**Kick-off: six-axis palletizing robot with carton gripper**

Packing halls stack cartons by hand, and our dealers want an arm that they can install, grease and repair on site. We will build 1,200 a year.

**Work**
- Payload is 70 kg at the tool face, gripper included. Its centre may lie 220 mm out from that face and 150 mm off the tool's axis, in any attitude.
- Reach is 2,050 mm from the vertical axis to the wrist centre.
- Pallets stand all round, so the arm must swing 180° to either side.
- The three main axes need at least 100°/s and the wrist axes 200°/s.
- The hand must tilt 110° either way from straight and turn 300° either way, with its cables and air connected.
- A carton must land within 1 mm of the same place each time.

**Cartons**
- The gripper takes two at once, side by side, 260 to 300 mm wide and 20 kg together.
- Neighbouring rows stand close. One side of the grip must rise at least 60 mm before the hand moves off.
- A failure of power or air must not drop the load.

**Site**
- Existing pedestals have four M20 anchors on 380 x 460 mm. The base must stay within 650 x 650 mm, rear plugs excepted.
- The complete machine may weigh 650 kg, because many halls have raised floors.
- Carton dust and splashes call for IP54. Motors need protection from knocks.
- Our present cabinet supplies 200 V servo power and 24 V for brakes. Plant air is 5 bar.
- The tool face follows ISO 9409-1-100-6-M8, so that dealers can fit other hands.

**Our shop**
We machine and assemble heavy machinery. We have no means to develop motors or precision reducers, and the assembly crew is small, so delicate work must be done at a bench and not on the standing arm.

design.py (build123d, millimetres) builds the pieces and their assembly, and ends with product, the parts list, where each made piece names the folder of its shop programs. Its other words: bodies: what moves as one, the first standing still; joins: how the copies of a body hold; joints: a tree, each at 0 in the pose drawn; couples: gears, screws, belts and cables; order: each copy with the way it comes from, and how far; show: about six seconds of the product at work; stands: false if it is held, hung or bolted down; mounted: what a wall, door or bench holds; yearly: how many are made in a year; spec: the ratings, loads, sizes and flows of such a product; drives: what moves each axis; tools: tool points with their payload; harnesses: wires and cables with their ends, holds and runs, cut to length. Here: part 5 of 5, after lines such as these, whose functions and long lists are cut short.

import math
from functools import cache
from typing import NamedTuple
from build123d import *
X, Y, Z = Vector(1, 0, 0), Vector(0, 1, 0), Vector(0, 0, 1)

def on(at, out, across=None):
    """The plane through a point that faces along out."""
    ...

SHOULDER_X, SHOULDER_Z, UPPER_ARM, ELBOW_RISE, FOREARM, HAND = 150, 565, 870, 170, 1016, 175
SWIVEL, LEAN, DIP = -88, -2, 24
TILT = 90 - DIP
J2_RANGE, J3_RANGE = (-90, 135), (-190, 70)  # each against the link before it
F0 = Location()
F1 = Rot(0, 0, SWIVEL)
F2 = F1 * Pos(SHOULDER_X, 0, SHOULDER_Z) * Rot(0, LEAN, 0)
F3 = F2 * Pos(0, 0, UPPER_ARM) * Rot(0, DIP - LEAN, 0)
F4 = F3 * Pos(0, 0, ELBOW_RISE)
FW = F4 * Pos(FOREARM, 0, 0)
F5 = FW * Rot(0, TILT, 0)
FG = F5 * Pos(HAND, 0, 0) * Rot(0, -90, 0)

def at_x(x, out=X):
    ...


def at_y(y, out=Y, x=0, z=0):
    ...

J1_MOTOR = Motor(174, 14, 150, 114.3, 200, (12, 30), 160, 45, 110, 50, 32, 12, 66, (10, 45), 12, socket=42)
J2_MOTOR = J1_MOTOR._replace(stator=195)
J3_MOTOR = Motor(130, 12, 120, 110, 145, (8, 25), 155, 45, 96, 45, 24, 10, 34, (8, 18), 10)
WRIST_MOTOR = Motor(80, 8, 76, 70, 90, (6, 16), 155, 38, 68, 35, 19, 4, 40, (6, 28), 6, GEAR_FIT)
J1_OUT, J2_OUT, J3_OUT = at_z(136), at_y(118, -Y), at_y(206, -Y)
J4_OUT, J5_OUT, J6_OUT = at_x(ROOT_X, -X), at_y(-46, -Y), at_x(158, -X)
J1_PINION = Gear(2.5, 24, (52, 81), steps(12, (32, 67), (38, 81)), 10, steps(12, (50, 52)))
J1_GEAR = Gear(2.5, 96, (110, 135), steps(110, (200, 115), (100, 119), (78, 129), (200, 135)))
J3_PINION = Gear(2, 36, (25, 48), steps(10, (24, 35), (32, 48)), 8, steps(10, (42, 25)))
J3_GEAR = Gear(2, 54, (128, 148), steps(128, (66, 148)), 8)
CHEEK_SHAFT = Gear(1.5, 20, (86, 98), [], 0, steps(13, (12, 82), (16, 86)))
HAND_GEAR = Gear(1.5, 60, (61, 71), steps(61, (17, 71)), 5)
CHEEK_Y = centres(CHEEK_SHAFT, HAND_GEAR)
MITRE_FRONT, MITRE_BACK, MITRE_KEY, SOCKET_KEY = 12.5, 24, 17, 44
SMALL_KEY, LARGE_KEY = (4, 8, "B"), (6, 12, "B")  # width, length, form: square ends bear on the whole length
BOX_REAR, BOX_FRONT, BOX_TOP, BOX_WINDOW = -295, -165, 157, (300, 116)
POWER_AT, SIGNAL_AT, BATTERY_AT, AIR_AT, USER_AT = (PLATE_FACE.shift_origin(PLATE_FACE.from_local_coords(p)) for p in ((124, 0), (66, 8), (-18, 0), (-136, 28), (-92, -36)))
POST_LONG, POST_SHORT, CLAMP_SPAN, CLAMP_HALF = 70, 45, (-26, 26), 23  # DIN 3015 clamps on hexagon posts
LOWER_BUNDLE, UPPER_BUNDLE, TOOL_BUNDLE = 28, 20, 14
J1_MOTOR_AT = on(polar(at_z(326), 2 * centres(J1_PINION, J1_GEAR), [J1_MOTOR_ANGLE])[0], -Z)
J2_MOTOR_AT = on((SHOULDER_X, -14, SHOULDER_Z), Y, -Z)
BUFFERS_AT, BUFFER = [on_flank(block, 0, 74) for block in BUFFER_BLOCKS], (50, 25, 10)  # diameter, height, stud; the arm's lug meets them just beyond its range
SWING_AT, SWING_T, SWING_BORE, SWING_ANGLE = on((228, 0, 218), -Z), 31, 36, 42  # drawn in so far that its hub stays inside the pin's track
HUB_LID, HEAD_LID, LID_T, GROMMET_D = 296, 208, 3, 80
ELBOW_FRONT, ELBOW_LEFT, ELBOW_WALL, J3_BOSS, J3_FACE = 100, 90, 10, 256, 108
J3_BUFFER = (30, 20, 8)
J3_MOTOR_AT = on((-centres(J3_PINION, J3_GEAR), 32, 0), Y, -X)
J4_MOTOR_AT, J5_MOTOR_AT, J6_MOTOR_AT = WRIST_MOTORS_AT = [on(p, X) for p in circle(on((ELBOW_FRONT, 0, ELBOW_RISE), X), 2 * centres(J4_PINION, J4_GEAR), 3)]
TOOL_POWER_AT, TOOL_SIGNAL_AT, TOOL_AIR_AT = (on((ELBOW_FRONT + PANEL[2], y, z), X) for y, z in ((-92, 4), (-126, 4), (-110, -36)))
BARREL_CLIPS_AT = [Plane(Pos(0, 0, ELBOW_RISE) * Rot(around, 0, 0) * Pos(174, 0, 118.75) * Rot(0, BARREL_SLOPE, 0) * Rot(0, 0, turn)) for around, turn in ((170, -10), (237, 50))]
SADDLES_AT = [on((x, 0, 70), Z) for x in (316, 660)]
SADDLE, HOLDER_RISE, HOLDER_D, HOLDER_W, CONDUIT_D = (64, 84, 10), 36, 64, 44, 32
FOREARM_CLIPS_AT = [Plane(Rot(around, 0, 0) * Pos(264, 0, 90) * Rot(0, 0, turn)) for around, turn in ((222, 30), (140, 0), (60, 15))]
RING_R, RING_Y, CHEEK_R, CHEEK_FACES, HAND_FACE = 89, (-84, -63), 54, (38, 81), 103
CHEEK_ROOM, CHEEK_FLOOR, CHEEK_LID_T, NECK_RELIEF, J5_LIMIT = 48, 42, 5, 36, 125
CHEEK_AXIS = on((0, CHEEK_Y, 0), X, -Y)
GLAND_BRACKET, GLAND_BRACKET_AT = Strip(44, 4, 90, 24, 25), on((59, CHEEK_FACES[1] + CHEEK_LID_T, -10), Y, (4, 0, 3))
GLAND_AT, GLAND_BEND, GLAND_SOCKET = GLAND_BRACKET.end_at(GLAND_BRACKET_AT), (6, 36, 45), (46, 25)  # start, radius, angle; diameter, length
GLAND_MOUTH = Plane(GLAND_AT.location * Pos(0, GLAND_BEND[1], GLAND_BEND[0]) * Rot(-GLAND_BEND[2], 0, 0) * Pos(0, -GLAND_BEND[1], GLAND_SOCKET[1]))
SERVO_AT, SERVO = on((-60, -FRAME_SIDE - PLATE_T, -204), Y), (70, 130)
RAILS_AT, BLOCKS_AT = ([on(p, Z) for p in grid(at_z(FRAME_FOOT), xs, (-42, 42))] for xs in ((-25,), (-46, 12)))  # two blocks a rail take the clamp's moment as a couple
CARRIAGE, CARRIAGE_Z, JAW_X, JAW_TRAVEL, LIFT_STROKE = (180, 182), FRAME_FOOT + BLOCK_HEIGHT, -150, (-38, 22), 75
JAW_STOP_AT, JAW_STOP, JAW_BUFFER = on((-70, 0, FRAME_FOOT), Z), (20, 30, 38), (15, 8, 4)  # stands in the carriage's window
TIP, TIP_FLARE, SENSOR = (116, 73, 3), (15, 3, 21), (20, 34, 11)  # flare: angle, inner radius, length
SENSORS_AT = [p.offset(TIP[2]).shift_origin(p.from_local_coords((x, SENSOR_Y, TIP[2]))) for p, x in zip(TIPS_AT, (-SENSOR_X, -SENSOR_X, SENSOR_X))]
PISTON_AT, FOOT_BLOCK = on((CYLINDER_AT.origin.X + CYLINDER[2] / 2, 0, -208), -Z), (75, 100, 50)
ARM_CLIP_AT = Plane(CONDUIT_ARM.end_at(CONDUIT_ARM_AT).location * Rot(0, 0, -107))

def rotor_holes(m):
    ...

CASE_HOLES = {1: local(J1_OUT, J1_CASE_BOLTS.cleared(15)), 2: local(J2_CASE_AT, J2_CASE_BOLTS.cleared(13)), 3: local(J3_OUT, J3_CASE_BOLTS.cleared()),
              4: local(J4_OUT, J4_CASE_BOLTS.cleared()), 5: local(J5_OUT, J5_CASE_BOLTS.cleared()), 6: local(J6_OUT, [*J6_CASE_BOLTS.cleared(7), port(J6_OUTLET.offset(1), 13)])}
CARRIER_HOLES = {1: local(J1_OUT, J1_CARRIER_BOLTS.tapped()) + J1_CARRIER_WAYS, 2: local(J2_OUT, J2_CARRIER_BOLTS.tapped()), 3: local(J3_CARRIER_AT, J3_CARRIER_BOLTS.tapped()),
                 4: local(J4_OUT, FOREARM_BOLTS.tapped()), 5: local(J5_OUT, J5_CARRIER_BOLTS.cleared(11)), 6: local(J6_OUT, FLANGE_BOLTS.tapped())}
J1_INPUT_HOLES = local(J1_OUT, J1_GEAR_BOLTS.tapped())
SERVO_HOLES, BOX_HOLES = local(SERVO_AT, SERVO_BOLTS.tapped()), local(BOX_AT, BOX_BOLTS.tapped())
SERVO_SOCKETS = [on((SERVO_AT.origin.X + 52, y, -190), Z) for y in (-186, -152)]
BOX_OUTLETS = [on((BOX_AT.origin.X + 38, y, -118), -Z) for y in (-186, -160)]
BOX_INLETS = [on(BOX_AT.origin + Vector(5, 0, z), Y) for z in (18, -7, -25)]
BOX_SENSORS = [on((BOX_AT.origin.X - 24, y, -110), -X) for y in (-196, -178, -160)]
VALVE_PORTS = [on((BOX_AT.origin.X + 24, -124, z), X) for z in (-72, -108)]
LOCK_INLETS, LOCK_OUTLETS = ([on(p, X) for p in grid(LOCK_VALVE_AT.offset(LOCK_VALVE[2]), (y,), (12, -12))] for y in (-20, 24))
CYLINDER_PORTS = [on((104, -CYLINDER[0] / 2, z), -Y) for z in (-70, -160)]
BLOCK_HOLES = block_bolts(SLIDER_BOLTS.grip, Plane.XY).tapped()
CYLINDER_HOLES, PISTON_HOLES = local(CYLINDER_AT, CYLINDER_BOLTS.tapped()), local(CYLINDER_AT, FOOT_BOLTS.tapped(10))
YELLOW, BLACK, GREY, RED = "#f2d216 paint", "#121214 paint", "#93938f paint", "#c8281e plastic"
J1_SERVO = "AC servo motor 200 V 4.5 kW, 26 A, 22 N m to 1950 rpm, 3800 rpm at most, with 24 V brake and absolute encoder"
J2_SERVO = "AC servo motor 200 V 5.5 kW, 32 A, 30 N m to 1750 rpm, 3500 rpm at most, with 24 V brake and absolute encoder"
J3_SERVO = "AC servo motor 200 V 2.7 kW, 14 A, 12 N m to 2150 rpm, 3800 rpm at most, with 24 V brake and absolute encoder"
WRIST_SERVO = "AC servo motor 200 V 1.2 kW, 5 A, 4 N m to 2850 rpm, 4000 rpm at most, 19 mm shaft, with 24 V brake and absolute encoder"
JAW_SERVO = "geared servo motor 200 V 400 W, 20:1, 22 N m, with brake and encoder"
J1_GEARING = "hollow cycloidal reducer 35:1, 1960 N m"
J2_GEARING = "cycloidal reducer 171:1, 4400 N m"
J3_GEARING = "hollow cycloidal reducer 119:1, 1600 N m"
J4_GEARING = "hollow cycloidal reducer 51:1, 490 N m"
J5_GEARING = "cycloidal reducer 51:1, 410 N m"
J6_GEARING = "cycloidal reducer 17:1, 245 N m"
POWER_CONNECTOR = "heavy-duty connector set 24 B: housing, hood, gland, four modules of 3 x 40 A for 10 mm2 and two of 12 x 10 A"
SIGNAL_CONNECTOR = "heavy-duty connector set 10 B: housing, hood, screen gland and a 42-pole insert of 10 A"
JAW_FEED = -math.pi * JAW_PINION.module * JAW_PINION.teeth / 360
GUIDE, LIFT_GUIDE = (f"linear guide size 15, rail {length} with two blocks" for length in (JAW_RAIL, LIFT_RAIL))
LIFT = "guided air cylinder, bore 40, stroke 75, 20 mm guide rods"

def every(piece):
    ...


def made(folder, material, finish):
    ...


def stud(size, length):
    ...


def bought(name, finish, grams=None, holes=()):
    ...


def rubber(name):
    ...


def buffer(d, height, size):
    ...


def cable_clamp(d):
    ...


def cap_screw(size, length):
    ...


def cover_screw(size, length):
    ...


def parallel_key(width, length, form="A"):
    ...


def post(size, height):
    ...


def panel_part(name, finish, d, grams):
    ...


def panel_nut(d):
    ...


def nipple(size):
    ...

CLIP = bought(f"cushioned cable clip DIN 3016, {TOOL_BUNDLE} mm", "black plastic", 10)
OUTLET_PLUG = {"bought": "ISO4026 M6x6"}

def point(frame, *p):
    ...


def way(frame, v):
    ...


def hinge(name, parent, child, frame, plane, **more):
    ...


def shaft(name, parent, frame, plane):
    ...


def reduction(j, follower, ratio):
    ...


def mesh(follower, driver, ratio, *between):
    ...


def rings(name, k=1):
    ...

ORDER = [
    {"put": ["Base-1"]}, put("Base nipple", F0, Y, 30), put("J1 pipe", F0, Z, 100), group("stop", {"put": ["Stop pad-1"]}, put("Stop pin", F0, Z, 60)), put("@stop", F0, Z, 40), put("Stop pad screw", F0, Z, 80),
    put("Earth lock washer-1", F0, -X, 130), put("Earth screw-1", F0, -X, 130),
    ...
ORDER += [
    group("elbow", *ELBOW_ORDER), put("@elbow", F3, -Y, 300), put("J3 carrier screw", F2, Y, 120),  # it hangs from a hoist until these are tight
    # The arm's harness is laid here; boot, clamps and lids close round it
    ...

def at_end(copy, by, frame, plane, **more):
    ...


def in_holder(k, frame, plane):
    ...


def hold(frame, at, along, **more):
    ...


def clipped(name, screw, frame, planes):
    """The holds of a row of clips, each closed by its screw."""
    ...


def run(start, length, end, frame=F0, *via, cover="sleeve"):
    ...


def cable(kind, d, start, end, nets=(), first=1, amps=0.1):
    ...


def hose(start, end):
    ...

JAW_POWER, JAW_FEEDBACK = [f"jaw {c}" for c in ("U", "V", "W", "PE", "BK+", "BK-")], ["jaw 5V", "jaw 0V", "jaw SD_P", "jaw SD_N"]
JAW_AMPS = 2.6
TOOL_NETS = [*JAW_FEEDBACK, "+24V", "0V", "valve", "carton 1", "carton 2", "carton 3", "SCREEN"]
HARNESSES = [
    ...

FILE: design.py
    # The gripper's cables wear sooner if they work near the ends of the travel, and unplug at both ends.
    # They cross one wrist axis at a time: J5 in the bowed conduit, J4 in a loop on the left and J6 in one behind the cheek
    # The J4 loop winds a full turn either way, and a spiral guard keeps it from chafing on ring, holder and forearm
    {"name": "Tool", "after": "Holder screw-1",
     "ends": {"power": at_end("Tool power socket-1", "M17 6", F3, TOOL_POWER_AT.offset(14)), "signal": at_end("Tool signal socket-1", "M12 12", F3, TOOL_SIGNAL_AT.offset(14)),
              "air": at_end("Tool air union-1", "fitting", F3, TOOL_AIR_AT.offset(14)),
              **{f"box {name}": at_end("Valve box-1", by, FG, p, fitted_in_place=True) for name, by, p in zip(("power", "signal", "air"), ("M17 6", "M12 12", "fitting"), BOX_INLETS)}},
     "holds": {**clipped("Barrel clip", "Barrel clip screw", F3, BARREL_CLIPS_AT), **clipped("Cable clip", "Clip screw", F4, FOREARM_CLIPS_AT), **clipped("Hand clip", "Hand clip screw", FG, [ARM_CLIP_AT]),
               "root": in_holder(1, F4, SADDLES_AT[0].offset(SADDLE[2])), "nose": in_holder(2, F4, SADDLES_AT[1].offset(SADDLE[2])),
               "gland": hold(F5, GLAND_MOUTH.offset(-10).origin, -GLAND_MOUTH.z_dir, by="Conduit gland-1"), "tail": hold(F5, GLAND_AT.offset(-7).origin, -GLAND_AT.z_dir, by="Conduit gland-1"),
               "fan": hold(FG, (-55, 45, -78), (1, 3, 0))},
     "runs": [*(run(name, length, "barrel clip 1", cover=None) for name, length in (("power", 125), ("signal", 165), ("air", 185))),
              run("barrel clip 1", 150, "barrel clip 2"),
              run("barrel clip 2", 940, "cable clip 1", F3, (270, 175, 105), (340, 265, 70), (425, 335, 25), (540, 320, 25), (560, 235, 80), (480, 160, 130), (370, 120, 135), cover="spiral"),
              run("cable clip 1", 142, "cable clip 2"), run("cable clip 2", 145, "cable clip 3"),
              run("cable clip 3", 148, "root", F3, (270, -58, 256), (266, -22, 282)), run("root", 345, "nose", cover="conduit 24"),
              run("nose", 860, "gland", FG, (-183, 5, 405), (-45, 45, 448), (120, 117, 444), (138, 214, 275), cover="conduit 24"), run("gland", 56, "tail"),
              run("tail", 880, "hand clip 1", FG, (-75, 120, 70), (-150, 160, 100), (-220, 225, 95), (-260, 260, 20), (-200, 250, -35), (-135, 195, -15), (-65, 155, 25)),
              run("hand clip 1", 340, "fan", FG, (50, 130, 22), (75, 165, -10), (55, 185, -60), (0, 150, -88), (-28, 106, -90)),
              *(run("fan", length, f"box {name}", cover=None) for name, length in (("power", 110), ("signal", 125), ("air", 165)))],
     "cables": [cable("6x0.5 screened robot cable", 7.2, "power", "box power", JAW_POWER, amps=JAW_AMPS), cable("10x0.14 screened twisted-pair robot cable", 6, "signal", "box signal", TOOL_NETS), hose("air", "box air")]},
    *({"name": name, "ends": {"box": at_end("Valve box-1", "lead", FG, outlet), "servo": at_end("Jaw servo-1", "lead", FG, socket)}, "runs": [run("box", 82, "servo", cover="grey braid")],
       "cables": [cable(kind, d, "box", "servo", nets)]}
      for name, kind, d, nets, outlet, socket in zip(("Jaw power", "Jaw feedback"), ("6x0.75 cable", "4x0.14 screened twisted-pair cable"), (7.5, 5), (JAW_POWER, JAW_FEEDBACK), BOX_OUTLETS, SERVO_SOCKETS)),
    *({"name": f"Valve hose {k + 1}", "ends": {"valve": at_end("Valve box-1", "fitting", FG, valve), "lock": at_end("Lock valve-1", "fitting", FG, mouth)},
       "runs": [run("valve", 190, "lock", FG, (-10, -108, valve.origin.Z - 5), (0, -70, (valve.origin.Z + mouth.origin.Z) / 2), (-25, -35, mouth.origin.Z), cover=None)], "cables": [hose("valve", "lock")]}
      for k, (valve, mouth) in enumerate(zip(VALVE_PORTS, LOCK_INLETS))),
    *({"name": f"Lift hose {k + 1}", "ends": {"lock": at_end("Lock valve-1", "fitting", FG, valve), "cylinder": at_end("Lift cylinder-1", "fitting", FG, mouth)},
       "runs": [run("lock", 270 - 10 * k, "cylinder", FG, (-10, -5, valve.origin.Z), (40, -85, mouth.origin.Z), (85, -108, mouth.origin.Z), cover=None)], "cables": [hose("lock", "cylinder")]}
      for k, (valve, mouth) in enumerate(zip(LOCK_OUTLETS, CYLINDER_PORTS))),
    *({"name": f"Sensor lead {k + 1}",
       "ends": {"sensor": at_end(f"Carton sensor-{k + 1}", "lead", FG, on(SENSORS_AT[k].offset(SENSOR[2] / 2).origin + Z * (SENSOR[1] / 2 + 8), Z)), "box": at_end("Valve box-1", "M8 3", FG, BOX_SENSORS[k], keyed="numbered sleeves")},
       "runs": [run("sensor", (385, 480, 800)[k], "box", FG, *via, cover=None)], "cables": [cable("3x0.14 robot cable", 3.5, "sensor", "box", ["+24V", "0V", f"carton {k + 1}"])]}
      for k, via in enumerate(([(-178, -165, -270)], [(-185, 20, -290), (-180, -90, -160)], [(85, 215, -270), (20, 200, -200), (-16, 106, -120), (-106, 72, -120), (-170, -60, -110)]))),
    *({"name": name, "ends": {"plug": plug, "cabinet": {"by": "open", "at": [BOX_REAR - 330, plug["at"][1], 14], "out": [1, 0, 0]}},
       "runs": [run("plug", length, "cabinet", cover=None)], "cables": [cable(kind, d, "plug", "cabinet")]}
      for name, kind, d, length, plug in (
          ("Motor cable", "ready-made robot power cable", 24, 228, at_end("Base socket-1", "heavy-duty", F0, POWER_AT.offset(116), drawn="Base plug-1", keyed="coding pins")),
          ("Feedback cable", "ready-made robot signal cable", 16, 236, at_end("Signal socket-1", "heavy-duty", F0, SIGNAL_AT.offset(116), drawn="Signal plug-1", keyed="coding pins")),
          ("User cable", "ready-made servo power cable", 9, 270, at_end("User socket-1", "M17 6", F0, USER_AT.offset(14))),
          ("Air supply", "PU hose 8x6", 8, 295, at_end("Air regulator-1", "fitting", F0, AIR_AT.offset(62))))),
]


product = {
    "name": "Six-axis palletizing robot with carton gripper",
    "yearly": 1200,
    "pieces": {
        "Base": made("base", "cast iron", "#3d403f paint"),
        "Turret": made("turret", "ductile iron", YELLOW),
        "Upper arm": made("upper_arm", "ductile iron", YELLOW),
        "Elbow housing": made("elbow_housing", "aluminium A356", YELLOW),
        "Wrist gearbox": made("wrist_gearbox", "aluminium A356", YELLOW),
        "Forearm": made("forearm", "aluminium A356", YELLOW),
        "Wrist body": made("wrist_body", "aluminium A356", YELLOW),
        "Tilt housing": made("tilt_housing", "aluminium A356", YELLOW),
        "Wrist cap": made("wrist_cap", "aluminium A356", BLACK),
        "Shoulder cover": made("shoulder_cover", "ABS", "#f2d216 plastic"),
        "Elbow cover": made("elbow_cover", "ABS", "#f2d216 plastic"),
        "J1 pinion": made("j1_pinion", "case-hardening steel 16MnCr5", "steel"),
        "J1 gear": made("j1_gear", "case-hardening steel 16MnCr5", "steel"),
        "J3 pinion": made("j3_pinion", "case-hardening steel 16MnCr5", "steel"),
        "J3 gear": made("j3_gear", "case-hardening steel 16MnCr5", "steel"),
        "J4 pinion": made("j4_pinion", "case-hardening steel 16MnCr5", "steel"),
        "J4 gear": made("j4_gear", "case-hardening steel 16MnCr5", "steel"),
        "J5 pinion": made("j5_pinion", "case-hardening steel 16MnCr5", "steel"),
        "J5 gear": made("j5_gear", "case-hardening steel 16MnCr5", "steel"),
        "J6 pinion": made("j6_pinion", "case-hardening steel 16MnCr5", "steel"),
        "J6 gear": made("j6_gear", "case-hardening steel 16MnCr5", "steel"),
        "Hand gear": made("hand_gear", "case-hardening steel 16MnCr5", "steel"),
        "Jaw pinion": made("jaw_pinion", "case-hardening steel 16MnCr5", "steel"),
        "Cheek shaft": made("cheek_shaft", "case-hardening steel 16MnCr5", "steel"),
        "J5 shaft": made("j5_shaft", "steel C45", "steel"),
        "J6 shaft": made("j6_shaft", "steel C45", "steel"),
        "Cross shaft": made("cross_shaft", "steel C45", "steel"),
        "Jaw shaft": made("jaw_shaft", "steel C45", "steel"),
        "Neck spacer": made("neck_spacer", "aluminium 6061-T6", "aluminium"),
        "Cheek spacer": made("cheek_spacer", "free-cutting steel 11SMnPb30", "steel"),
        "J1 pipe": made("j1_pipe", "steel C45", "steel"),
        "J3 pipe": made("j3_pipe", "steel C45", "steel"),
        "Swing bush": made("swing_bush", "alloy steel 42CrMo4", "steel"),
        "Stop pin": made("stop_pin", "steel C45", "blackened steel"),
        "Stop pad": made("stop_pad", "steel C45", "blackened steel"),
        "Seal sleeve": made("seal_sleeve", "stainless steel 304", "stainless steel"),
        "J4 ring": made("j4_ring", "aluminium 6061-T6", YELLOW),
        "Tool flange": made("tool_flange", "steel C45", "blackened steel"),
        "Adapter": made("adapter", "aluminium 6061-T6", BLACK),
        "Swing stop": made("swing_stop", "ductile iron", YELLOW),
        "Connector plate": made("connector_plate", "mild steel S235", "#3d403f paint"),
        "Hub lid": made("hub_lid", "mild steel S235", YELLOW),
        "Head lid": made("head_lid", "mild steel S235", YELLOW),
        "Arm hatch": made("arm_hatch", "mild steel S235", YELLOW),
        "Clamp bracket": made("clamp_bracket", "mild steel S235", YELLOW),
        "Tool panel": made("tool_panel", "mild steel S235", YELLOW),
        "Gland bracket": made("gland_bracket", "mild steel S235", BLACK),
        "Servo guard": made("servo_guard", "mild steel S235", BLACK),
        "Conduit arm": made("conduit_arm", "mild steel S235", BLACK),
        "Cheek lid": made("cheek_lid", "aluminium 6061-T6", YELLOW),
        "Saddle": made("saddle", "aluminium 6061-T6", BLACK),
        "Jaw beam": made("jaw_beam", "aluminium 6061-T6", BLACK),
        "Blade": made("blade", "aluminium 6061-T6", BLACK),
        "Top plate": made("top_plate", "aluminium 6061-T6", GREY),
        "Upright": made("upright", "aluminium 6061-T6", GREY),
        "Side plate": made("side_plate", "aluminium 6061-T6", GREY),
        "Side frame": made("side_frame", "aluminium 6061-T6", GREY),
        "Deck": made("deck", "aluminium 6061-T6", GREY),
        "Carriage": made("carriage", "aluminium 6061-T6", GREY),
        "Cross bar": made("cross_bar", "aluminium 6061-T6", GREY),
        "Pad": made("pad", "aluminium 6061-T6", GREY),
        "Riser": made("riser", "aluminium 6061-T6", GREY),
        "Foot block": made("foot_block", "aluminium 6061-T6", GREY),
        "Jaw stop": made("jaw_stop", "aluminium 6061-T6", GREY),
        "Slider": made("slider", "steel C45", "blackened steel"),
        "Blade facing": made("blade_facing", "rubber NBR", "black rubber"),
        "Pad facing": made("pad_facing", "foam", "dark grey rubber"),
        "Blade tip": made("blade_tip", "stainless steel 304", "stainless steel"),
        "Rack": made("rack", "steel C45", "blackened steel"),
        "Encoder board": made("encoder_board", "FR4", "green plastic"),
        "Stop pad screw": cap_screw(12, 30),
        "Pipe boot": rubber(f"split cable boot for a 65 mm pipe and a {LOWER_BUNDLE} mm bundle"),
        "J1 carrier screw": cap_screw(12, 45),
        "Earth lock washer": bought("serrated lock washer DIN 6798 M5", "zinc steel"),
        "Earth screw": cap_screw(5, 10),
        "Plate screw": cap_screw(6, 12),
        "Base socket": bought(POWER_CONNECTOR, GREY, 380),
        "Base plug": bought(POWER_CONNECTOR, GREY, 480),
        "Signal socket": bought(SIGNAL_CONNECTOR, GREY, 220),
        "Signal plug": bought(SIGNAL_CONNECTOR, GREY, 300),
        "Socket screw": cap_screw(4, 8),
        "Battery box": bought("battery box with four D cells, 6 V", "black plastic", 700),
        "Battery screw": cap_screw(4, 8),
        "Air regulator": panel_part("air filter regulator on a bulkhead union, 6 mm", "aluminium", 14, 300),
        "Air regulator nut": panel_nut(14),
        "User socket": panel_part("M17 panel socket, 6 pins", "nickel", 20, 40),
        "User socket nut": panel_nut(20),
        "Board post": post(3, 10),
        "Board screw": cap_screw(3, 6),
        "Bracket screw": cap_screw(6, 16),
        "Base clamp": cable_clamp(LOWER_BUNDLE),
        "Base clamp screw": cap_screw(6, 45),
        "J1 reducer case": bought(J1_GEARING, BLACK, 17500, CASE_HOLES[1]),
        "J1 main bearing": bought(J1_GEARING, "steel", 1000),
        "J1 output seal": rubber(J1_GEARING),
        "J1 reducer carrier": bought(J1_GEARING, "blackened steel", 23000, CARRIER_HOLES[1]),
        "J1 reducer input": bought(J1_GEARING, "steel", 2100, J1_INPUT_HOLES),
        "J1 reducer O-ring": {"bought": "ORING 264.5x2"},
        "J1 gear screw": cap_screw(6, 20),
        "J1 case screw": cap_screw(10, 90),
        "J1 pipe seal": rubber("lip seal 75 x 95 x 10"),
        "J1 motor stator": bought(J1_SERVO, BLACK, 14000),
        "J1 motor brake": bought(J1_SERVO, BLACK, 3500),
        "J1 motor encoder": bought(J1_SERVO, RED, 700),
        "J1 motor rotor": bought(J1_SERVO, "steel", 5800, rotor_holes(J1_MOTOR)),
        "J1 motor O-ring": {"bought": "ORING 117x2"},
        "J1 motor key": parallel_key(10, 45),
        "J1 motor washer": bought("hardened end washer M12", "steel"),
        "J1 motor end screw": bought("low-head socket screw DIN 7984 M12 x 25", "blackened steel") | {"threads": [stud(12, 25)]},
        "J1 motor screw": cap_screw(12, 30),
        "Base nipple": nipple(8),
        "Turret nipple": nipple(6),
        "Turret outlet plug": OUTLET_PLUG,
        "Swing screw": cap_screw(12, 70),
        "Buffer": buffer(*BUFFER),
        "Turret post": post(6, POST_LONG),
        "Pipe clamp": cable_clamp(LOWER_BUNDLE),
        "Pipe clamp screw": cap_screw(6, 45),
        "Turret clamp": cable_clamp(UPPER_BUNDLE),
        "Turret clamp screw": cap_screw(6, 45),
        "Shoulder cover screw": cover_screw(6, 12),
        "J2 reducer case": bought(J2_GEARING, BLACK, 12500, CASE_HOLES[2]),
        "J2 main bearing": bought(J2_GEARING, "steel", 1000),
        "J2 output seal": rubber(J2_GEARING),
        "J2 reducer carrier": bought(J2_GEARING, "blackened steel", 27000, CARRIER_HOLES[2]),
        "J2 reducer input": bought(J2_GEARING, "steel", 1050),
        "J2 reducer O-ring": {"bought": "ORING 266.5x2"},
        "J2 case screw": cap_screw(12, 45),
        "J2 motor stator": bought(J2_SERVO, BLACK, 17500),
        "J2 motor brake": bought(J2_SERVO, BLACK, 3500),
        "J2 motor encoder": bought(J2_SERVO, RED, 700),
        "J2 motor rotor": bought(J2_SERVO, "steel", 7300, rotor_holes(J2_MOTOR)),
        "J2 motor O-ring": {"bought": "ORING 117x2"},
        "J2 motor key": parallel_key(10, 45),
        "J2 motor screw": cap_screw(12, 30),
        "J2 motor end screw": cap_screw(12, 40),
        "J2 carrier screw": cap_screw(12, 45),
        "J3 carrier screw": cap_screw(12, 40),
        "Hub plug": {"bought": "ISO4026 M24x20"},
        "Grommet": rubber(f"split grommet for an {GROMMET_D} mm hole and a {UPPER_BUNDLE} mm bundle"),
        "Lid screw": cap_screw(6, 14),
        "Arm post": post(6, POST_SHORT),
        "Arm clamp": cable_clamp(UPPER_BUNDLE),
        "Arm clamp screw": cap_screw(6, 45),
        "J3 reducer case": bought(J3_GEARING, BLACK, 6700, CASE_HOLES[3]),
        "J3 main bearing": bought(J3_GEARING, "steel", 650),
        "J3 output seal": rubber(J3_GEARING),
        "J3 reducer carrier": bought(J3_GEARING, "blackened steel", 17000, CARRIER_HOLES[3]),
        "J3 reducer input": bought(J3_GEARING, "steel", 1200),
        "J3 reducer O-ring": {"bought": "ORING 216.5x2"},
        "J3 gear key": parallel_key(8, 18),
        "J3 case screw": cap_screw(8, 35),
        "J3 pipe seal": rubber("lip seal 50 x 62 x 7"),
        "Elbow buffer": buffer(*J3_BUFFER),
        "Elbow nipple": nipple(6),
        "Elbow outlet plug": OUTLET_PLUG,
        "J3 motor stator": bought(J3_SERVO, BLACK, 8500),
        "J3 motor brake": bought(J3_SERVO, BLACK, 2200),
        "J3 motor encoder": bought(J3_SERVO, RED, 500),
        "J3 motor rotor": bought(J3_SERVO, "steel", 3300, rotor_holes(J3_MOTOR)),
        "J3 motor O-ring": {"bought": "ORING 112x2"},
        "J3 motor key": parallel_key(8, 18),
        "J3 motor washer": bought("hardened end washer M10", "steel"),
        "J3 motor end screw": cap_screw(10, 20),
        "J3 motor screw": cap_screw(8, 25),
        "Gearbox screw": cap_screw(10, 40),
        "Gearbox dowel": {"bought": "ISO2338 8x20"},
        "Wrist motor stator": bought(WRIST_SERVO, BLACK, 2900),
        "Wrist motor brake": bought(WRIST_SERVO, BLACK, 600),
        "Wrist motor encoder": bought(WRIST_SERVO, RED, 250),
        "Wrist motor rotor": bought(WRIST_SERVO, "steel", 1050, rotor_holes(WRIST_MOTOR)),
        "Wrist motor O-ring": {"bought": "ORING 72x2"},
        "Wrist motor key": parallel_key(*WRIST_MOTOR.key),
        "Wrist motor washer": bought("hardened end washer M6", "steel"),
        "Wrist motor end screw": cap_screw(6, 16),
        "Wrist motor screw": cap_screw(6, 16),
        "Panel screw": cap_screw(5, 16),
        "Tool power socket": panel_part("M17 panel socket, 6 sleeves", "nickel", 20, 40),
        "Tool power socket nut": panel_nut(20),
        "Tool signal socket": panel_part("M12 panel socket, 12 sleeves", "nickel", 16, 25),
        "Tool signal socket nut": panel_nut(16),
        "Tool air union": panel_part("push-in bulkhead union, 6 mm", "nickel", 14, 20),
        "Tool air union nut": panel_nut(14),
        "Elbow post": post(6, POST_LONG),
        "Elbow clamp": cable_clamp(UPPER_BUNDLE),
        "Elbow clamp screw": cap_screw(6, 45),
        "Barrel clip": CLIP,
        "Barrel clip screw": cap_screw(5, 10),
        "Elbow cover screw": cover_screw(5, 12),
        "J4 reducer case": bought(J4_GEARING, BLACK, 4800, CASE_HOLES[4]),
        "J4 main bearing": bought(J4_GEARING, "steel", 280),
        "J4 output seal": rubber(J4_GEARING),
        "J4 reducer carrier": bought(J4_GEARING, "blackened steel", 7500, CARRIER_HOLES[4]),
        "J4 reducer input": bought(J4_GEARING, "steel", 600),
        "J4 reducer O-ring": {"bought": "ORING 156.5x2"},
        "J4 gear key": parallel_key(4, 10),
        "Outer needle bearing": bought("drawn cup needle bearing HK3012", "steel", 23),
        "J4 case screw": cap_screw(6, 60),
        "Forearm screw": cap_screw(8, 30),
        "Root seal": rubber("lip seal 32 x 45 x 7"),
        "Nose seal": rubber("lip seal 32 x 45 x 7"),
        "Conduit holder": bought("split holder for a 32 mm conduit", "aluminium", 180),
        "Holder screw": cap_screw(5, 25),
        "Cable clip": CLIP,
        "Wear ring": bought("split wear ring for a 32 mm conduit, with its two screws", "black rubber", 30),
        "Clip screw": cap_screw(5, 10),
        "J5 gear key": parallel_key(4, 10),
        "J5 mitre key": parallel_key(*LARGE_KEY),
        "Inner needle bearing": bought("drawn cup needle bearing HK1412", "steel", 11),
        "J5 mitre gear": bought("hardened mitre gear, module 2, 24 teeth", "steel", 190),
        "J5 shaft bearing inner ring": bought("sealed ball bearing 6006, 30 x 55 x 13", "steel"),
        "J5 shaft bearing outer ring": bought("sealed ball bearing 6006, 30 x 55 x 13", "steel"),
        "J6 gear key": parallel_key(4, 10),
        "J6 mitre key": parallel_key(*SMALL_KEY),
        "J6 rear bearing inner ring": bought("BEARING 6801", "steel"),
        "J6 rear bearing outer ring": bought("BEARING 6801", "steel"),
        "J6 front bearing inner ring": bought("sealed ball bearing 6901, 12 x 24 x 6", "steel"),
        "J6 front bearing outer ring": bought("sealed ball bearing 6901, 12 x 24 x 6", "steel"),
        "J6 mitre gear": bought("hardened mitre gear, module 1.5, 22 teeth", "steel", 35),
        "J6 mitre washer": bought("hardened end washer M4", "steel"),
        "J6 mitre end screw": cap_screw(4, 10),
        "Nose screw": cap_screw(6, 35),
        "Wrist nipple": nipple(6),
        "Wrist outlet plug": OUTLET_PLUG,
        "Hand nipple": nipple(6),
        "Hand outlet plug": OUTLET_PLUG,
        "Nose dowel": {"bought": "ISO2338 8x20"},
        "J5 reducer case": bought(J5_GEARING, BLACK, 2400, CASE_HOLES[5]),
        "J5 main bearing": bought(J5_GEARING, "steel", 230),
        "J5 output seal": rubber(J5_GEARING),
        "J5 reducer carrier": bought(J5_GEARING, "blackened steel", 3000, CARRIER_HOLES[5]),
        "J5 reducer input": bought(J5_GEARING, "steel", 400),
        "J5 reducer O-ring": {"bought": "ORING 132.5x2"},
        "J5 carrier screw": cap_screw(8, 60),
        "Cross bearing inner ring": bought("BEARING 6001", "steel"),
        "Cross bearing outer ring": bought("BEARING 6001", "steel"),
        "Cross end bearing inner ring": bought("BEARING 6901", "steel"),
        "Cross end bearing outer ring": bought("BEARING 6901", "steel"),
        "J5 case screw": cap_screw(6, 35),
        "Cheek seal": rubber("lip seal 35 x 42 x 4"),
        "Circlip": bought("circlip DIN 472 28 x 1.2", "blackened steel"),
        "Mitre circlip": bought("circlip DIN 472 24 x 1.2", "blackened steel"),
        "Cheek O-ring": {"bought": "ORING 66x2"},
        "Cheek screw": cap_screw(5, 14),
        "Grease plug": {"bought": "ISO4026 M12x12"},
        "Cheek bearing inner ring": bought("BEARING 6001", "steel"),
        "Cheek bearing outer ring": bought("BEARING 6001", "steel"),
        "Cheek end bearing inner ring": bought("BEARING 6901", "steel"),
        "Cheek end bearing outer ring": bought("BEARING 6901", "steel"),
        "J6 reducer case": bought(J6_GEARING, BLACK, 2300, CASE_HOLES[6]),
        "J6 main bearing": bought(J6_GEARING, "steel", 200),
        "J6 output seal": rubber(J6_GEARING),
        "J6 reducer carrier": bought(J6_GEARING, "blackened steel", 2600, CARRIER_HOLES[6]),
        "J6 reducer input": bought(J6_GEARING, "steel", 130),
        "J6 case screw": cap_screw(6, 20),
        "Hand gear key": parallel_key(5, 8),
        "Flange screw": cap_screw(6, 20),
        "Tool screw": cap_screw(8, 25),
        "Tool dowel": {"bought": "ISO2338 8x20"},
        "Adapter screw": cap_screw(8, 22),
        "Frame dowel": {"bought": "ISO2338 6x16"},
        "Top screw": cap_screw(6, 20),
        "Deck screw": cap_screw(6, 20),
        "Side screw": cap_screw(6, 22),
        "Jaw servo": bought(JAW_SERVO, "#77797b paint", 2300, SERVO_HOLES),
        "Servo screw": cap_screw(5, 20),
        "Servo guard screw": cap_screw(6, 12),
        "Jaw servo shaft": bought(JAW_SERVO, "steel", 100, rotor_holes(WRIST_MOTOR)),
        "Jaw key": parallel_key(*WRIST_MOTOR.key),
        "Jaw coupling": bought("jaw coupling size 24 with two keyed clamp hubs, bores 19, 60 N m, 120 at most", "aluminium", 300),
        "Coupling key": parallel_key(6, 20),
        "Jaw bearing inner ring": bought("BEARING 6001", "steel"),
        "Jaw bearing outer ring": bought("BEARING 6001", "steel"),
        "Lock valve": bought("double pilot-operated check valve with two flow controls, for 6 mm hose", "#24408e paint", 220),
        "Lock valve screw": cap_screw(4, 35),
        "Valve box": bought("valve and junction box with 5/2 solenoid valve 24 V 1 W", "#aaa9a2 paint", 900, BOX_HOLES),
        "Box screw": cap_screw(5, 20),
        "Rail": bought(GUIDE, "steel", 230),
        "Rail screw": cap_screw(4, 16),
        "Rail block": bought(GUIDE, "steel", 170, BLOCK_HOLES),
        "Block screw": cap_screw(4, 16),
        "Jaw stop screw": cap_screw(6, 20),
        "Jaw buffer": buffer(*JAW_BUFFER),
        "Lift rail": bought(LIFT_GUIDE, "steel", 250),
        "Lift rail screw": cap_screw(4, 16),
        "Lift block": bought(LIFT_GUIDE, "steel", 170, BLOCK_HOLES),
        "Slider screw": cap_screw(4, 16),
        "Front screw": cap_screw(8, 70),
        "Rack screw": cap_screw(5, 20),
        "Beam screw": cap_screw(6, 16),
        "Blade screw": cap_screw(6, 16),
        "Guide screw": cap_screw(6, 16),
        "Tip screw": cap_screw(4, 6),
        "Carton sensor": bought("flat diffuse photoelectric sensor 24 V 0.6 W, PNP, range 1 to 30 mm, lens in its mounting face, with lead", "#5a1410 plastic", 12),
        "Sensor screw": cap_screw(3, 14),
        "Lift cylinder": bought(LIFT, GREY, 2300, CYLINDER_HOLES),
        "Cylinder screw": cap_screw(6, 60),
        "Lift piston": bought(LIFT, "steel", 1100, PISTON_HOLES),
        "Foot screw": cap_screw(8, 70),
        "Pad screw": cap_screw(6, 20),
        "Conduit arm screw": cap_screw(6, 16),
        "Conduit gland": panel_part("45 degree swivel gland M25 with cable grip, for a 32 mm conduit", "black plastic", GLAND_BRACKET.eye, 60),
        "Conduit gland nut": {**panel_nut(GLAND_BRACKET.eye), **bought("trumpet nut M25 x 1.5, against sharp bends", "black plastic", 35)},
        "Hand clip": CLIP,
        "Hand clip screw": cap_screw(5, 10),
        "Gland screw": cap_screw(5, 20),
    },
    "bodies": {
        "base": ["Base-1", "Base nipple-1", "J1 pipe-1", "Pipe boot-1", "Stop pin-1", "Stop pad-1", *every("Stop pad screw"), *every("J1 carrier screw"), "Earth lock washer-1", "Earth screw-1", "Connector plate-1",
            *every("Plate screw"), "Base socket-1", "Base plug-1", "Signal socket-1", "Signal plug-1", *every("Socket screw"), "Battery box-1", *every("Battery screw"), "Air regulator-1",
            "Air regulator nut-1", "User socket-1", "User socket nut-1", "Encoder board-1", *every("Board post"), *every("Board screw"), "Clamp bracket-1", *every("Bracket screw"),
            "Base clamp-1", *every("Base clamp screw"), "J1 reducer carrier-1"],
        "turret": ["J1 reducer case-1", *every("J1 main bearing"), "J1 output seal-1", "J1 reducer O-ring-1", "Turret-1", *every("J1 case screw"), "J1 pipe seal-1",
            "J1 motor stator-1", "J1 motor brake-1", "J1 motor encoder-1", "J1 motor O-ring-1", *every("J1 motor screw"), "Turret nipple-1", *every("Turret outlet plug"), "Swing bush-1",
            "Swing screw-1", *every("Buffer"), *every("Turret post"), "Pipe clamp-1", *every("Pipe clamp screw"), "Turret clamp-1",
            *every("Turret clamp screw"), "Shoulder cover-1", *every("Shoulder cover screw"), "Earth lock washer-2", "Earth screw-2", "J2 reducer case-1",
            *every("J2 main bearing"), "J2 output seal-1", "J2 reducer O-ring-1", *every("J2 case screw"), "J2 motor stator-1", "J2 motor brake-1",
            "J2 motor encoder-1", "J2 motor O-ring-1", *every("J2 motor screw")],
        "J1 input": ["J1 reducer input-1", "J1 gear-1", *every("J1 gear screw")],
        "J1 rotor": ["J1 motor rotor-1", "J1 motor key-1", "J1 pinion-1", "J1 motor washer-1", "J1 motor end screw-1"],
        "swing stop": ["Swing stop-1"],

        "upper arm": ["J2 reducer carrier-1", "Upper arm-1", *every("J2 carrier screw"), *every("J3 carrier screw"), "Hub plug-1", *every("Hub lid"), "Grommet-1", "Head lid-1", "Arm hatch-1",
            *every("Lid screw"), *every("Arm post"), "Arm clamp-1", *every("Arm clamp screw"), "J3 pipe-1", "J3 reducer carrier-1"],
        "J2 rotor": ["J2 reducer input-1", "J2 motor rotor-1", "J2 motor key-1", "J2 motor end screw-1"],
        "elbow": ["J3 reducer case-1", *every("J3 main bearing"), "J3 output seal-1", "J3 reducer O-ring-1", "Elbow housing-1", *every("J3 case screw"),
            "J3 pipe seal-1", *every("Elbow buffer"), *every("Elbow nipple"), *every("Elbow outlet plug"), "J3 motor stator-1", "J3 motor brake-1", "J3 motor encoder-1", "J3 motor O-ring-1", *every("J3 motor screw"),
            "Wrist gearbox-1", *every("Gearbox screw"), *every("Gearbox dowel"), *every("Wrist motor stator"), *every("Wrist motor brake"),
            *every("Wrist motor encoder"), *every("Wrist motor O-ring"), *every("Wrist motor screw"), "Tool panel-1", *every("Panel screw"), "Tool power socket-1",
            "Tool power socket nut-1", "Tool signal socket-1", "Tool signal socket nut-1", "Tool air union-1", "Tool air union nut-1", *every("Elbow post"),
            "Elbow clamp-1", *every("Elbow clamp screw"), "Elbow cover-1", *every("Elbow cover screw"), "J4 reducer case-1", *every("J4 main bearing"),
            "J4 output seal-1", "J4 reducer O-ring-1", "J4 ring-1", *every("J4 case screw"), "J6 rear bearing outer ring-1",
            *every("Barrel clip"), *every("Barrel clip screw")],
        "J3 input": ["J3 reducer input-1", "J3 gear-1", "J3 gear key-1"],
        "J3 rotor": ["J3 motor rotor-1", "J3 motor key-1", "J3 pinion-1", "J3 motor washer-1", "J3 motor end screw-1"],
        "J4 rotor": ["Wrist motor rotor-1", "Wrist motor key-1", "J4 pinion-1", "Wrist motor washer-1", "Wrist motor end screw-1"],
        "J5 rotor": ["Wrist motor rotor-2", "Wrist motor key-2", "J5 pinion-1", "Wrist motor washer-2", "Wrist motor end screw-2"],
        "J6 rotor": ["Wrist motor rotor-3", "Wrist motor key-3", "J6 pinion-1", "Wrist motor washer-3", "Wrist motor end screw-3"],
        "forearm": ["J4 reducer carrier-1", "Forearm-1", *every("Forearm screw"), "Root seal-1", "Nose seal-1", "Neck spacer-1", *every("Saddle"), "Conduit holder-1", "Conduit holder-2",
            *every("Holder screw"), *every("Cable clip"), *every("Clip screw"), "J5 shaft bearing outer ring-1", "Wrist body-1", *every("Nose screw"), "Wrist nipple-1",
            "J5 reducer carrier-1", *every("J5 carrier screw"), "Cross bearing outer ring-1", "Circlip-1", "Seal sleeve-1", "Nose dowel-1", "Wrist outlet plug-1"],
        "J4 input": ["J4 reducer input-1", "J4 gear-1", "J4 gear key-1", "Outer needle bearing-1"],
        "J5 shaft": ["J5 shaft-1", "J5 gear-1", "J5 gear key-1", "J5 mitre key-1", "Inner needle bearing-1", "J5 mitre gear-1", "J5 shaft bearing inner ring-1",
            "J6 front bearing outer ring-1", "Mitre circlip-1"],
        "J6 shaft": ["J6 shaft-1", "J6 gear-1", "J6 gear key-1", "J6 mitre key-1", "J6 rear bearing inner ring-1", "J6 front bearing inner ring-1", "J6 mitre gear-1",
            "J6 mitre washer-1", "J6 mitre end screw-1"],
        "tilt": ["J5 reducer case-1", *every("J5 main bearing"), "J5 output seal-1", "J5 reducer O-ring-1", "Tilt housing-1", "Wrist cap-1", *every("J5 case screw"),
            "Cheek seal-1", "Cheek lid-1", "Cheek O-ring-1", *every("Cheek screw"), "Grease plug-1", "Cheek bearing outer ring-1", "Cheek end bearing outer ring-1", "Circlip-2", "J6 reducer case-1",
            *every("J6 main bearing"), "J6 output seal-1", *every("J6 case screw"), "Hand nipple-1", "Hand outlet plug-1",
            "Gland bracket-1", *every("Gland screw"), "Conduit gland-1", "Conduit gland nut-1", *every("Wear ring")],
        "J5 input": ["J5 reducer input-1", "J5 mitre gear-2", "J5 mitre key-2", "Cross end bearing outer ring-1"],
        "cross shaft": ["Cross shaft-1", "J6 mitre gear-2", "J6 mitre gear-3", "J6 mitre key-2", "J6 mitre key-3", "J6 mitre washer-2", "J6 mitre end screw-2",
            "Cross bearing inner ring-1", "Cross end bearing inner ring-1"],
        "cheek shaft": ["Cheek shaft-1", "Cheek spacer-1", "J6 mitre gear-4", "J6 mitre key-4", "J6 mitre washer-3", "J6 mitre end screw-3",
            "Cheek bearing inner ring-1", "Cheek end bearing inner ring-1"],
        "hand": ["J6 reducer carrier-1", "Tool flange-1", *every("Flange screw"), "Adapter-1", *every("Tool screw"), *every("Tool dowel"), *every("Frame dowel"), "Top plate-1",
            *every("Adapter screw"), *every("Upright"), "Side plate-1", "Side frame-1", "Deck-1", *every("Top screw"), *every("Deck screw"), *every("Side screw"),
            "Jaw servo-1", *every("Servo screw"), "Servo guard-1", *every("Servo guard screw"), "Valve box-1", *every("Box screw"), *every("Rail"), *every("Rail screw"), "Blade-3", *every("Guide screw"),
            "Blade tip-3", "Tip screw-5", "Tip screw-6", "Carton sensor-3", "Sensor screw-5", "Sensor screw-6", *every("Riser"), "Lift cylinder-1",
            *every("Cylinder screw"), *every("Lift rail"), *every("Lift rail screw"), "Jaw stop-1", *every("Jaw stop screw"), *every("Jaw buffer"),
            "Conduit arm-1", *every("Conduit arm screw"), "Hand clip-1", "Hand clip screw-1", "Jaw bearing outer ring-1", "Lock valve-1", *every("Lock valve screw")],
        "J6 input": ["J6 reducer input-1", "Hand gear-1", "Hand gear key-1"],
        "jaw rotor": ["Jaw servo shaft-1", "Jaw coupling-1", "Jaw shaft-1", "Jaw pinion-1", *every("Jaw key"), "Coupling key-1", "Jaw bearing inner ring-1"],
        "jaw": [*every("Rail block"), "Carriage-1", *every("Block screw"), "Rack-1", *every("Rack screw"), "Jaw beam-1", *every("Beam screw"), "Blade-1", "Blade-2",
            *every("Blade screw"), "Blade tip-1", "Blade tip-2", "Tip screw-1", "Tip screw-2", "Tip screw-3", "Tip screw-4", "Carton sensor-1", "Carton sensor-2",
            "Sensor screw-1", "Sensor screw-2", "Sensor screw-3", "Sensor screw-4", *every("Blade facing")],
        "front jaw": ["Lift piston-1", "Foot block-1", "Cross bar-1", *every("Foot screw"), *every("Pad"), *every("Pad screw"), *every("Pad facing"),
            *every("Lift block"), "Slider-1", *every("Slider screw"), *every("Front screw")],
    },
    # Inner rings and dowels are drawn at their seats' nominal size; their tolerances (k5, m6) give the interference
    # Sealant closes the flanges that have no O-ring and the threads that open into a link, and locks the screws in shaft ends
    "joins": [[a, b, "press"] for a, b in (
        ("J1 pipe-1", "Base-1"), ("J3 pipe-1", "J3 reducer carrier-1"), ("J1 pipe seal-1", "Turret-1"), ("J3 pipe seal-1", "Elbow housing-1"), ("Nose seal-1", "Forearm-1"), ("Cheek seal-1", "Tilt housing-1"),
        ("J3 gear-1", "J3 reducer input-1"), ("J4 gear-1", "J4 reducer input-1"), ("J5 gear-1", "J5 shaft-1"), ("J6 gear-1", "J6 shaft-1"), ("Hand gear-1", "J6 reducer input-1"),
        ("Outer needle bearing-1", "J4 reducer input-1"), ("Inner needle bearing-1", "J5 shaft-1"), ("Gearbox dowel-1", "Wrist gearbox-1"), ("Gearbox dowel-2", "Wrist gearbox-1"), ("Tool dowel-1", "Tool flange-1"),
        ("Stop pin-1", "Stop pad-1"), ("Pipe boot-1", "J1 pipe-1"), ("Root seal-1", "J4 reducer carrier-1"), ("Seal sleeve-1", "Wrist body-1"), ("Nose dowel-1", "Forearm-1"), ("Tool dowel-2", "Adapter-1"),
        *zip(every("Frame dowel"), every("Upright")), *((f"J{4 + k} pinion-1", rotor) for k, rotor in enumerate(every("Wrist motor rotor"))), ("Jaw pinion-1", "Jaw shaft-1"),
        *zip(every("J5 mitre gear") + every("J6 mitre gear"), ("J5 shaft-1", "J5 reducer input-1", "J6 shaft-1", "Cross shaft-1", "Cross shaft-1", "Cheek shaft-1")),
        *zip(rings("J5 shaft bearing"), ("J5 shaft-1", "Wrist body-1")), *zip(rings("J6 front bearing"), ("J6 shaft-1", "J5 mitre gear-1")),
        *zip(rings("Cross bearing"), ("Cross shaft-1", "Wrist body-1")), *zip(rings("Cheek bearing"), ("Cheek shaft-1", "Tilt housing-1")),
        *zip(rings("Cheek end bearing"), ("Cheek shaft-1", "Tilt housing-1")),  # it drops into the warmed housing; its end play takes the 0.02 mm that the span grows in use
        # The other ring of each of these bearings floats
        ("J6 rear bearing inner ring-1", "J6 shaft-1"), ("Cross end bearing outer ring-1", "J5 mitre gear-2"), ("Jaw bearing inner ring-1", "Jaw shaft-1"))]
    + [["Jaw coupling-1", held, "clamp"] for held in ("Jaw servo shaft-1", "Jaw shaft-1")]
    + [["Circlip-1", "Wrist body-1", "snap"], ["Circlip-2", "Tilt housing-1", "snap"], ["Mitre circlip-1", "J5 mitre gear-1", "snap"]]
    + [[a, b, "glue"] for a, b in (*zip(every("Blade facing"), every("Blade")), *zip(every("Pad facing"), every("Pad")))],
    "joints": [
        hinge("J1", "base", "turret", F1, J1_OUT, range=[-180 - SWIVEL, 180 - SWIVEL]),
        hinge("J2", "turret", "upper arm", F2, at_y(J2_OUT.origin.Y), range=[limit - LEAN for limit in J2_RANGE]),
        hinge("J3", "upper arm", "elbow", F3, at_y(J3_OUT.origin.Y), range=[limit - DIP + LEAN for limit in J3_RANGE]),
        hinge("J4", "elbow", "forearm", F4, at_x(J4_OUT.origin.X), range=[-360, 360]),
        hinge("J5", "forearm", "tilt", FW, at_y(0), range=[-J5_LIMIT - TILT, J5_LIMIT - TILT]),
        hinge("J6", "tilt", "hand", F5, at_x(HAND), range=[-360, 360]),
        hinge("swing", "turret", "swing stop", F1, SWING_AT, range=[-SWING_ANGLE, SWING_ANGLE], holds_by="load"),  # it swings freely until the stop pin pushes it home
        shaft("J1 input", "turret", F1, J1_OUT), shaft("J1 rotor", "turret", F1, J1_MOTOR_AT), shaft("J2 rotor", "turret", F1, J2_MOTOR_AT),
        shaft("J3 input", "elbow", F3, at_y(J3_FACE)), shaft("J3 rotor", "elbow", F3, J3_MOTOR_AT), shaft("J4 input", "elbow", F4, at_x(J4_OUT.origin.X)),
        *(shaft(f"J{4 + k} rotor", "elbow", F3, p) for k, p in enumerate(WRIST_MOTORS_AT)),
        shaft("J5 shaft", "forearm", FW, at_x(-60)), shaft("J5 input", "tilt", FW, at_y(J5_OUT.origin.Y)), shaft("J6 shaft", "forearm", FW, at_x(-MITRE_BACK)),
        shaft("cross shaft", "forearm", FW, at_y(CHEEK_Y / 2)), shaft("cheek shaft", "tilt", F5, CHEEK_AXIS), shaft("J6 input", "tilt", F5, at_x(HAND_FACE)),
        {"name": "grip", "type": "slide", "on": "hand", "moves": "jaw", "at": point(FG, RAILS_AT[0].origin.X, 0, CARRIAGE_Z), "axis": way(FG, X), "range": list(JAW_TRAVEL)},
        hinge("jaw rotor", "hand", "jaw rotor", FG, SERVO_AT, range=sorted(mm / JAW_FEED for mm in JAW_TRAVEL)),
        {"name": "lift", "type": "slide", "on": "hand", "moves": "front jaw", "at": point(FG, PISTON_AT.origin), "axis": way(FG, -Z), "range": [0, LIFT_STROKE]},
    ],
    # Each wrist shaft follows its own axis only; in the gears J4 also turns the J5 and J6 trains, and J5 that of J6, which the controller takes out
    "couples": [
        reduction(1, "J1 input", -35), mesh("J1 rotor", "J1 input", J1_GEAR.teeth / J1_PINION.teeth, "J1 pinion-1", "J1 gear-1"),
        reduction(2, "J2 rotor", 171),
        reduction(3, "J3 input", -119), mesh("J3 rotor", "J3 input", -J3_GEAR.teeth / J3_PINION.teeth, "J3 pinion-1", "J3 gear-1"),
        reduction(4, "J4 input", 51), mesh("J4 rotor", "J4 input", -2, "J4 pinion-1", "J4 gear-1"),
        reduction(5, "J5 input", 50), mesh("J5 shaft", "J5", -51, "J5 mitre gear-1", "J5 mitre gear-2"), mesh("J5 rotor", "J5 shaft", -2, "J5 pinion-1", "J5 gear-1"),
        reduction(6, "J6 input", -17), mesh("cheek shaft", "J6 input", -HAND_GEAR.teeth / CHEEK_SHAFT.teeth, "Cheek shaft-1", "Hand gear-1"),
        mesh("cross shaft", "cheek shaft", 1, "J6 mitre gear-3", "J6 mitre gear-4"), mesh("J6 shaft", "cross shaft", 1, "J6 mitre gear-1", "J6 mitre gear-2"),
        mesh("J6 rotor", "J6 shaft", -2, "J6 pinion-1", "J6 gear-1"),
        mesh("grip", "jaw rotor", JAW_FEED, "Rack-1", "Jaw pinion-1"),
    ],
    # Rated torque: the motor's, times the ratio, times 0.8, or the reducer's rating where that is lower. Above the motor's rated speed it is there for the seconds of a move
    "drives": [
        {"joint": "J1", "by": ["J1 motor stator-1", "J1 motor rotor-1"], "rated": 1960, "peak": 4900, "speed": 160, "brake": True},
        {"joint": "J2", "by": ["J2 motor stator-1", "J2 motor rotor-1"], "rated": 4100, "peak": 10000, "speed": 120, "brake": True},
        {"joint": "J3", "by": ["J3 motor stator-1", "J3 motor rotor-1"], "rated": 1600, "peak": 4000, "speed": 120, "brake": True},
        {"joint": "J4", "by": ["Wrist motor stator-1", "Wrist motor rotor-1"], "rated": 325, "peak": 900, "speed": 225, "brake": True},
        {"joint": "J5", "by": ["Wrist motor stator-2", "Wrist motor rotor-2"], "rated": 325, "peak": 900, "speed": 225, "brake": True, "with": "J4"},
        {"joint": "J6", "by": ["Wrist motor stator-3", "Wrist motor rotor-3"], "rated": 245, "peak": 490, "speed": 225, "brake": True, "with": "J5"},  # and with J4
        # 22 N m on the 48 mm pinion close the jaws with 917 N, on cartons 260 to 300 wide; the cylinder works on 5 bar
        {"joint": "jaw rotor", "by": ["Jaw servo-1", "Jaw servo shaft-1"], "rated": 22, "peak": 35, "speed": 900, "brake": True},
        {"joint": "lift", "by": ["Lift cylinder-1", "Lift piston-1"], "rated": 520, "peak": 630, "speed": 300},
    ],
    "tools": [{"on": "Tool flange-1", "at": point(F5, HAND, 0, 0), "payload_kg": 70}],
    "harnesses": HARNESSES,
    "order": ORDER,
    "show": [
        {"move": {"lift": LIFT_STROKE, "jaw rotor": 85, "J2": 12, "J3": 2, "J5": -14}, "seconds": 1},
        {"move": {"jaw rotor": -25}, "seconds": 0.4},
        {"move": {"J2": 0, "J3": -25, "J5": 25}, "seconds": 0.8},
        {"move": {"J1": 180, "J2": 20, "J3": -35, "J5": 15, "J6": -90}, "seconds": 1.6},
        {"move": {"J2": 42, "J3": -30, "J5": -12}, "seconds": 0.8},
        {"move": {"jaw rotor": 85, "lift": 0}, "seconds": 0.4},
        {"move": {"J1": 90, "J2": 0, "J3": -30, "J4": 60, "J5": -20, "J6": 0}, "seconds": 1.2},
        {"move": {"J1": 0, "J3": 0, "J4": 0, "J5": 0, "jaw rotor": 0}, "seconds": 1},
    ],
    "stands": False,  # on four anchors, inside a fenced cell
    "mounted": ["Base-1"],
    # Air runs only in hoses and bought units.
    "spec": {"grams": 587000, "volts": 200, "watts": 2500, "ip": 54, "mates": [["Tool flange-1", "PCD 100"]]},
}
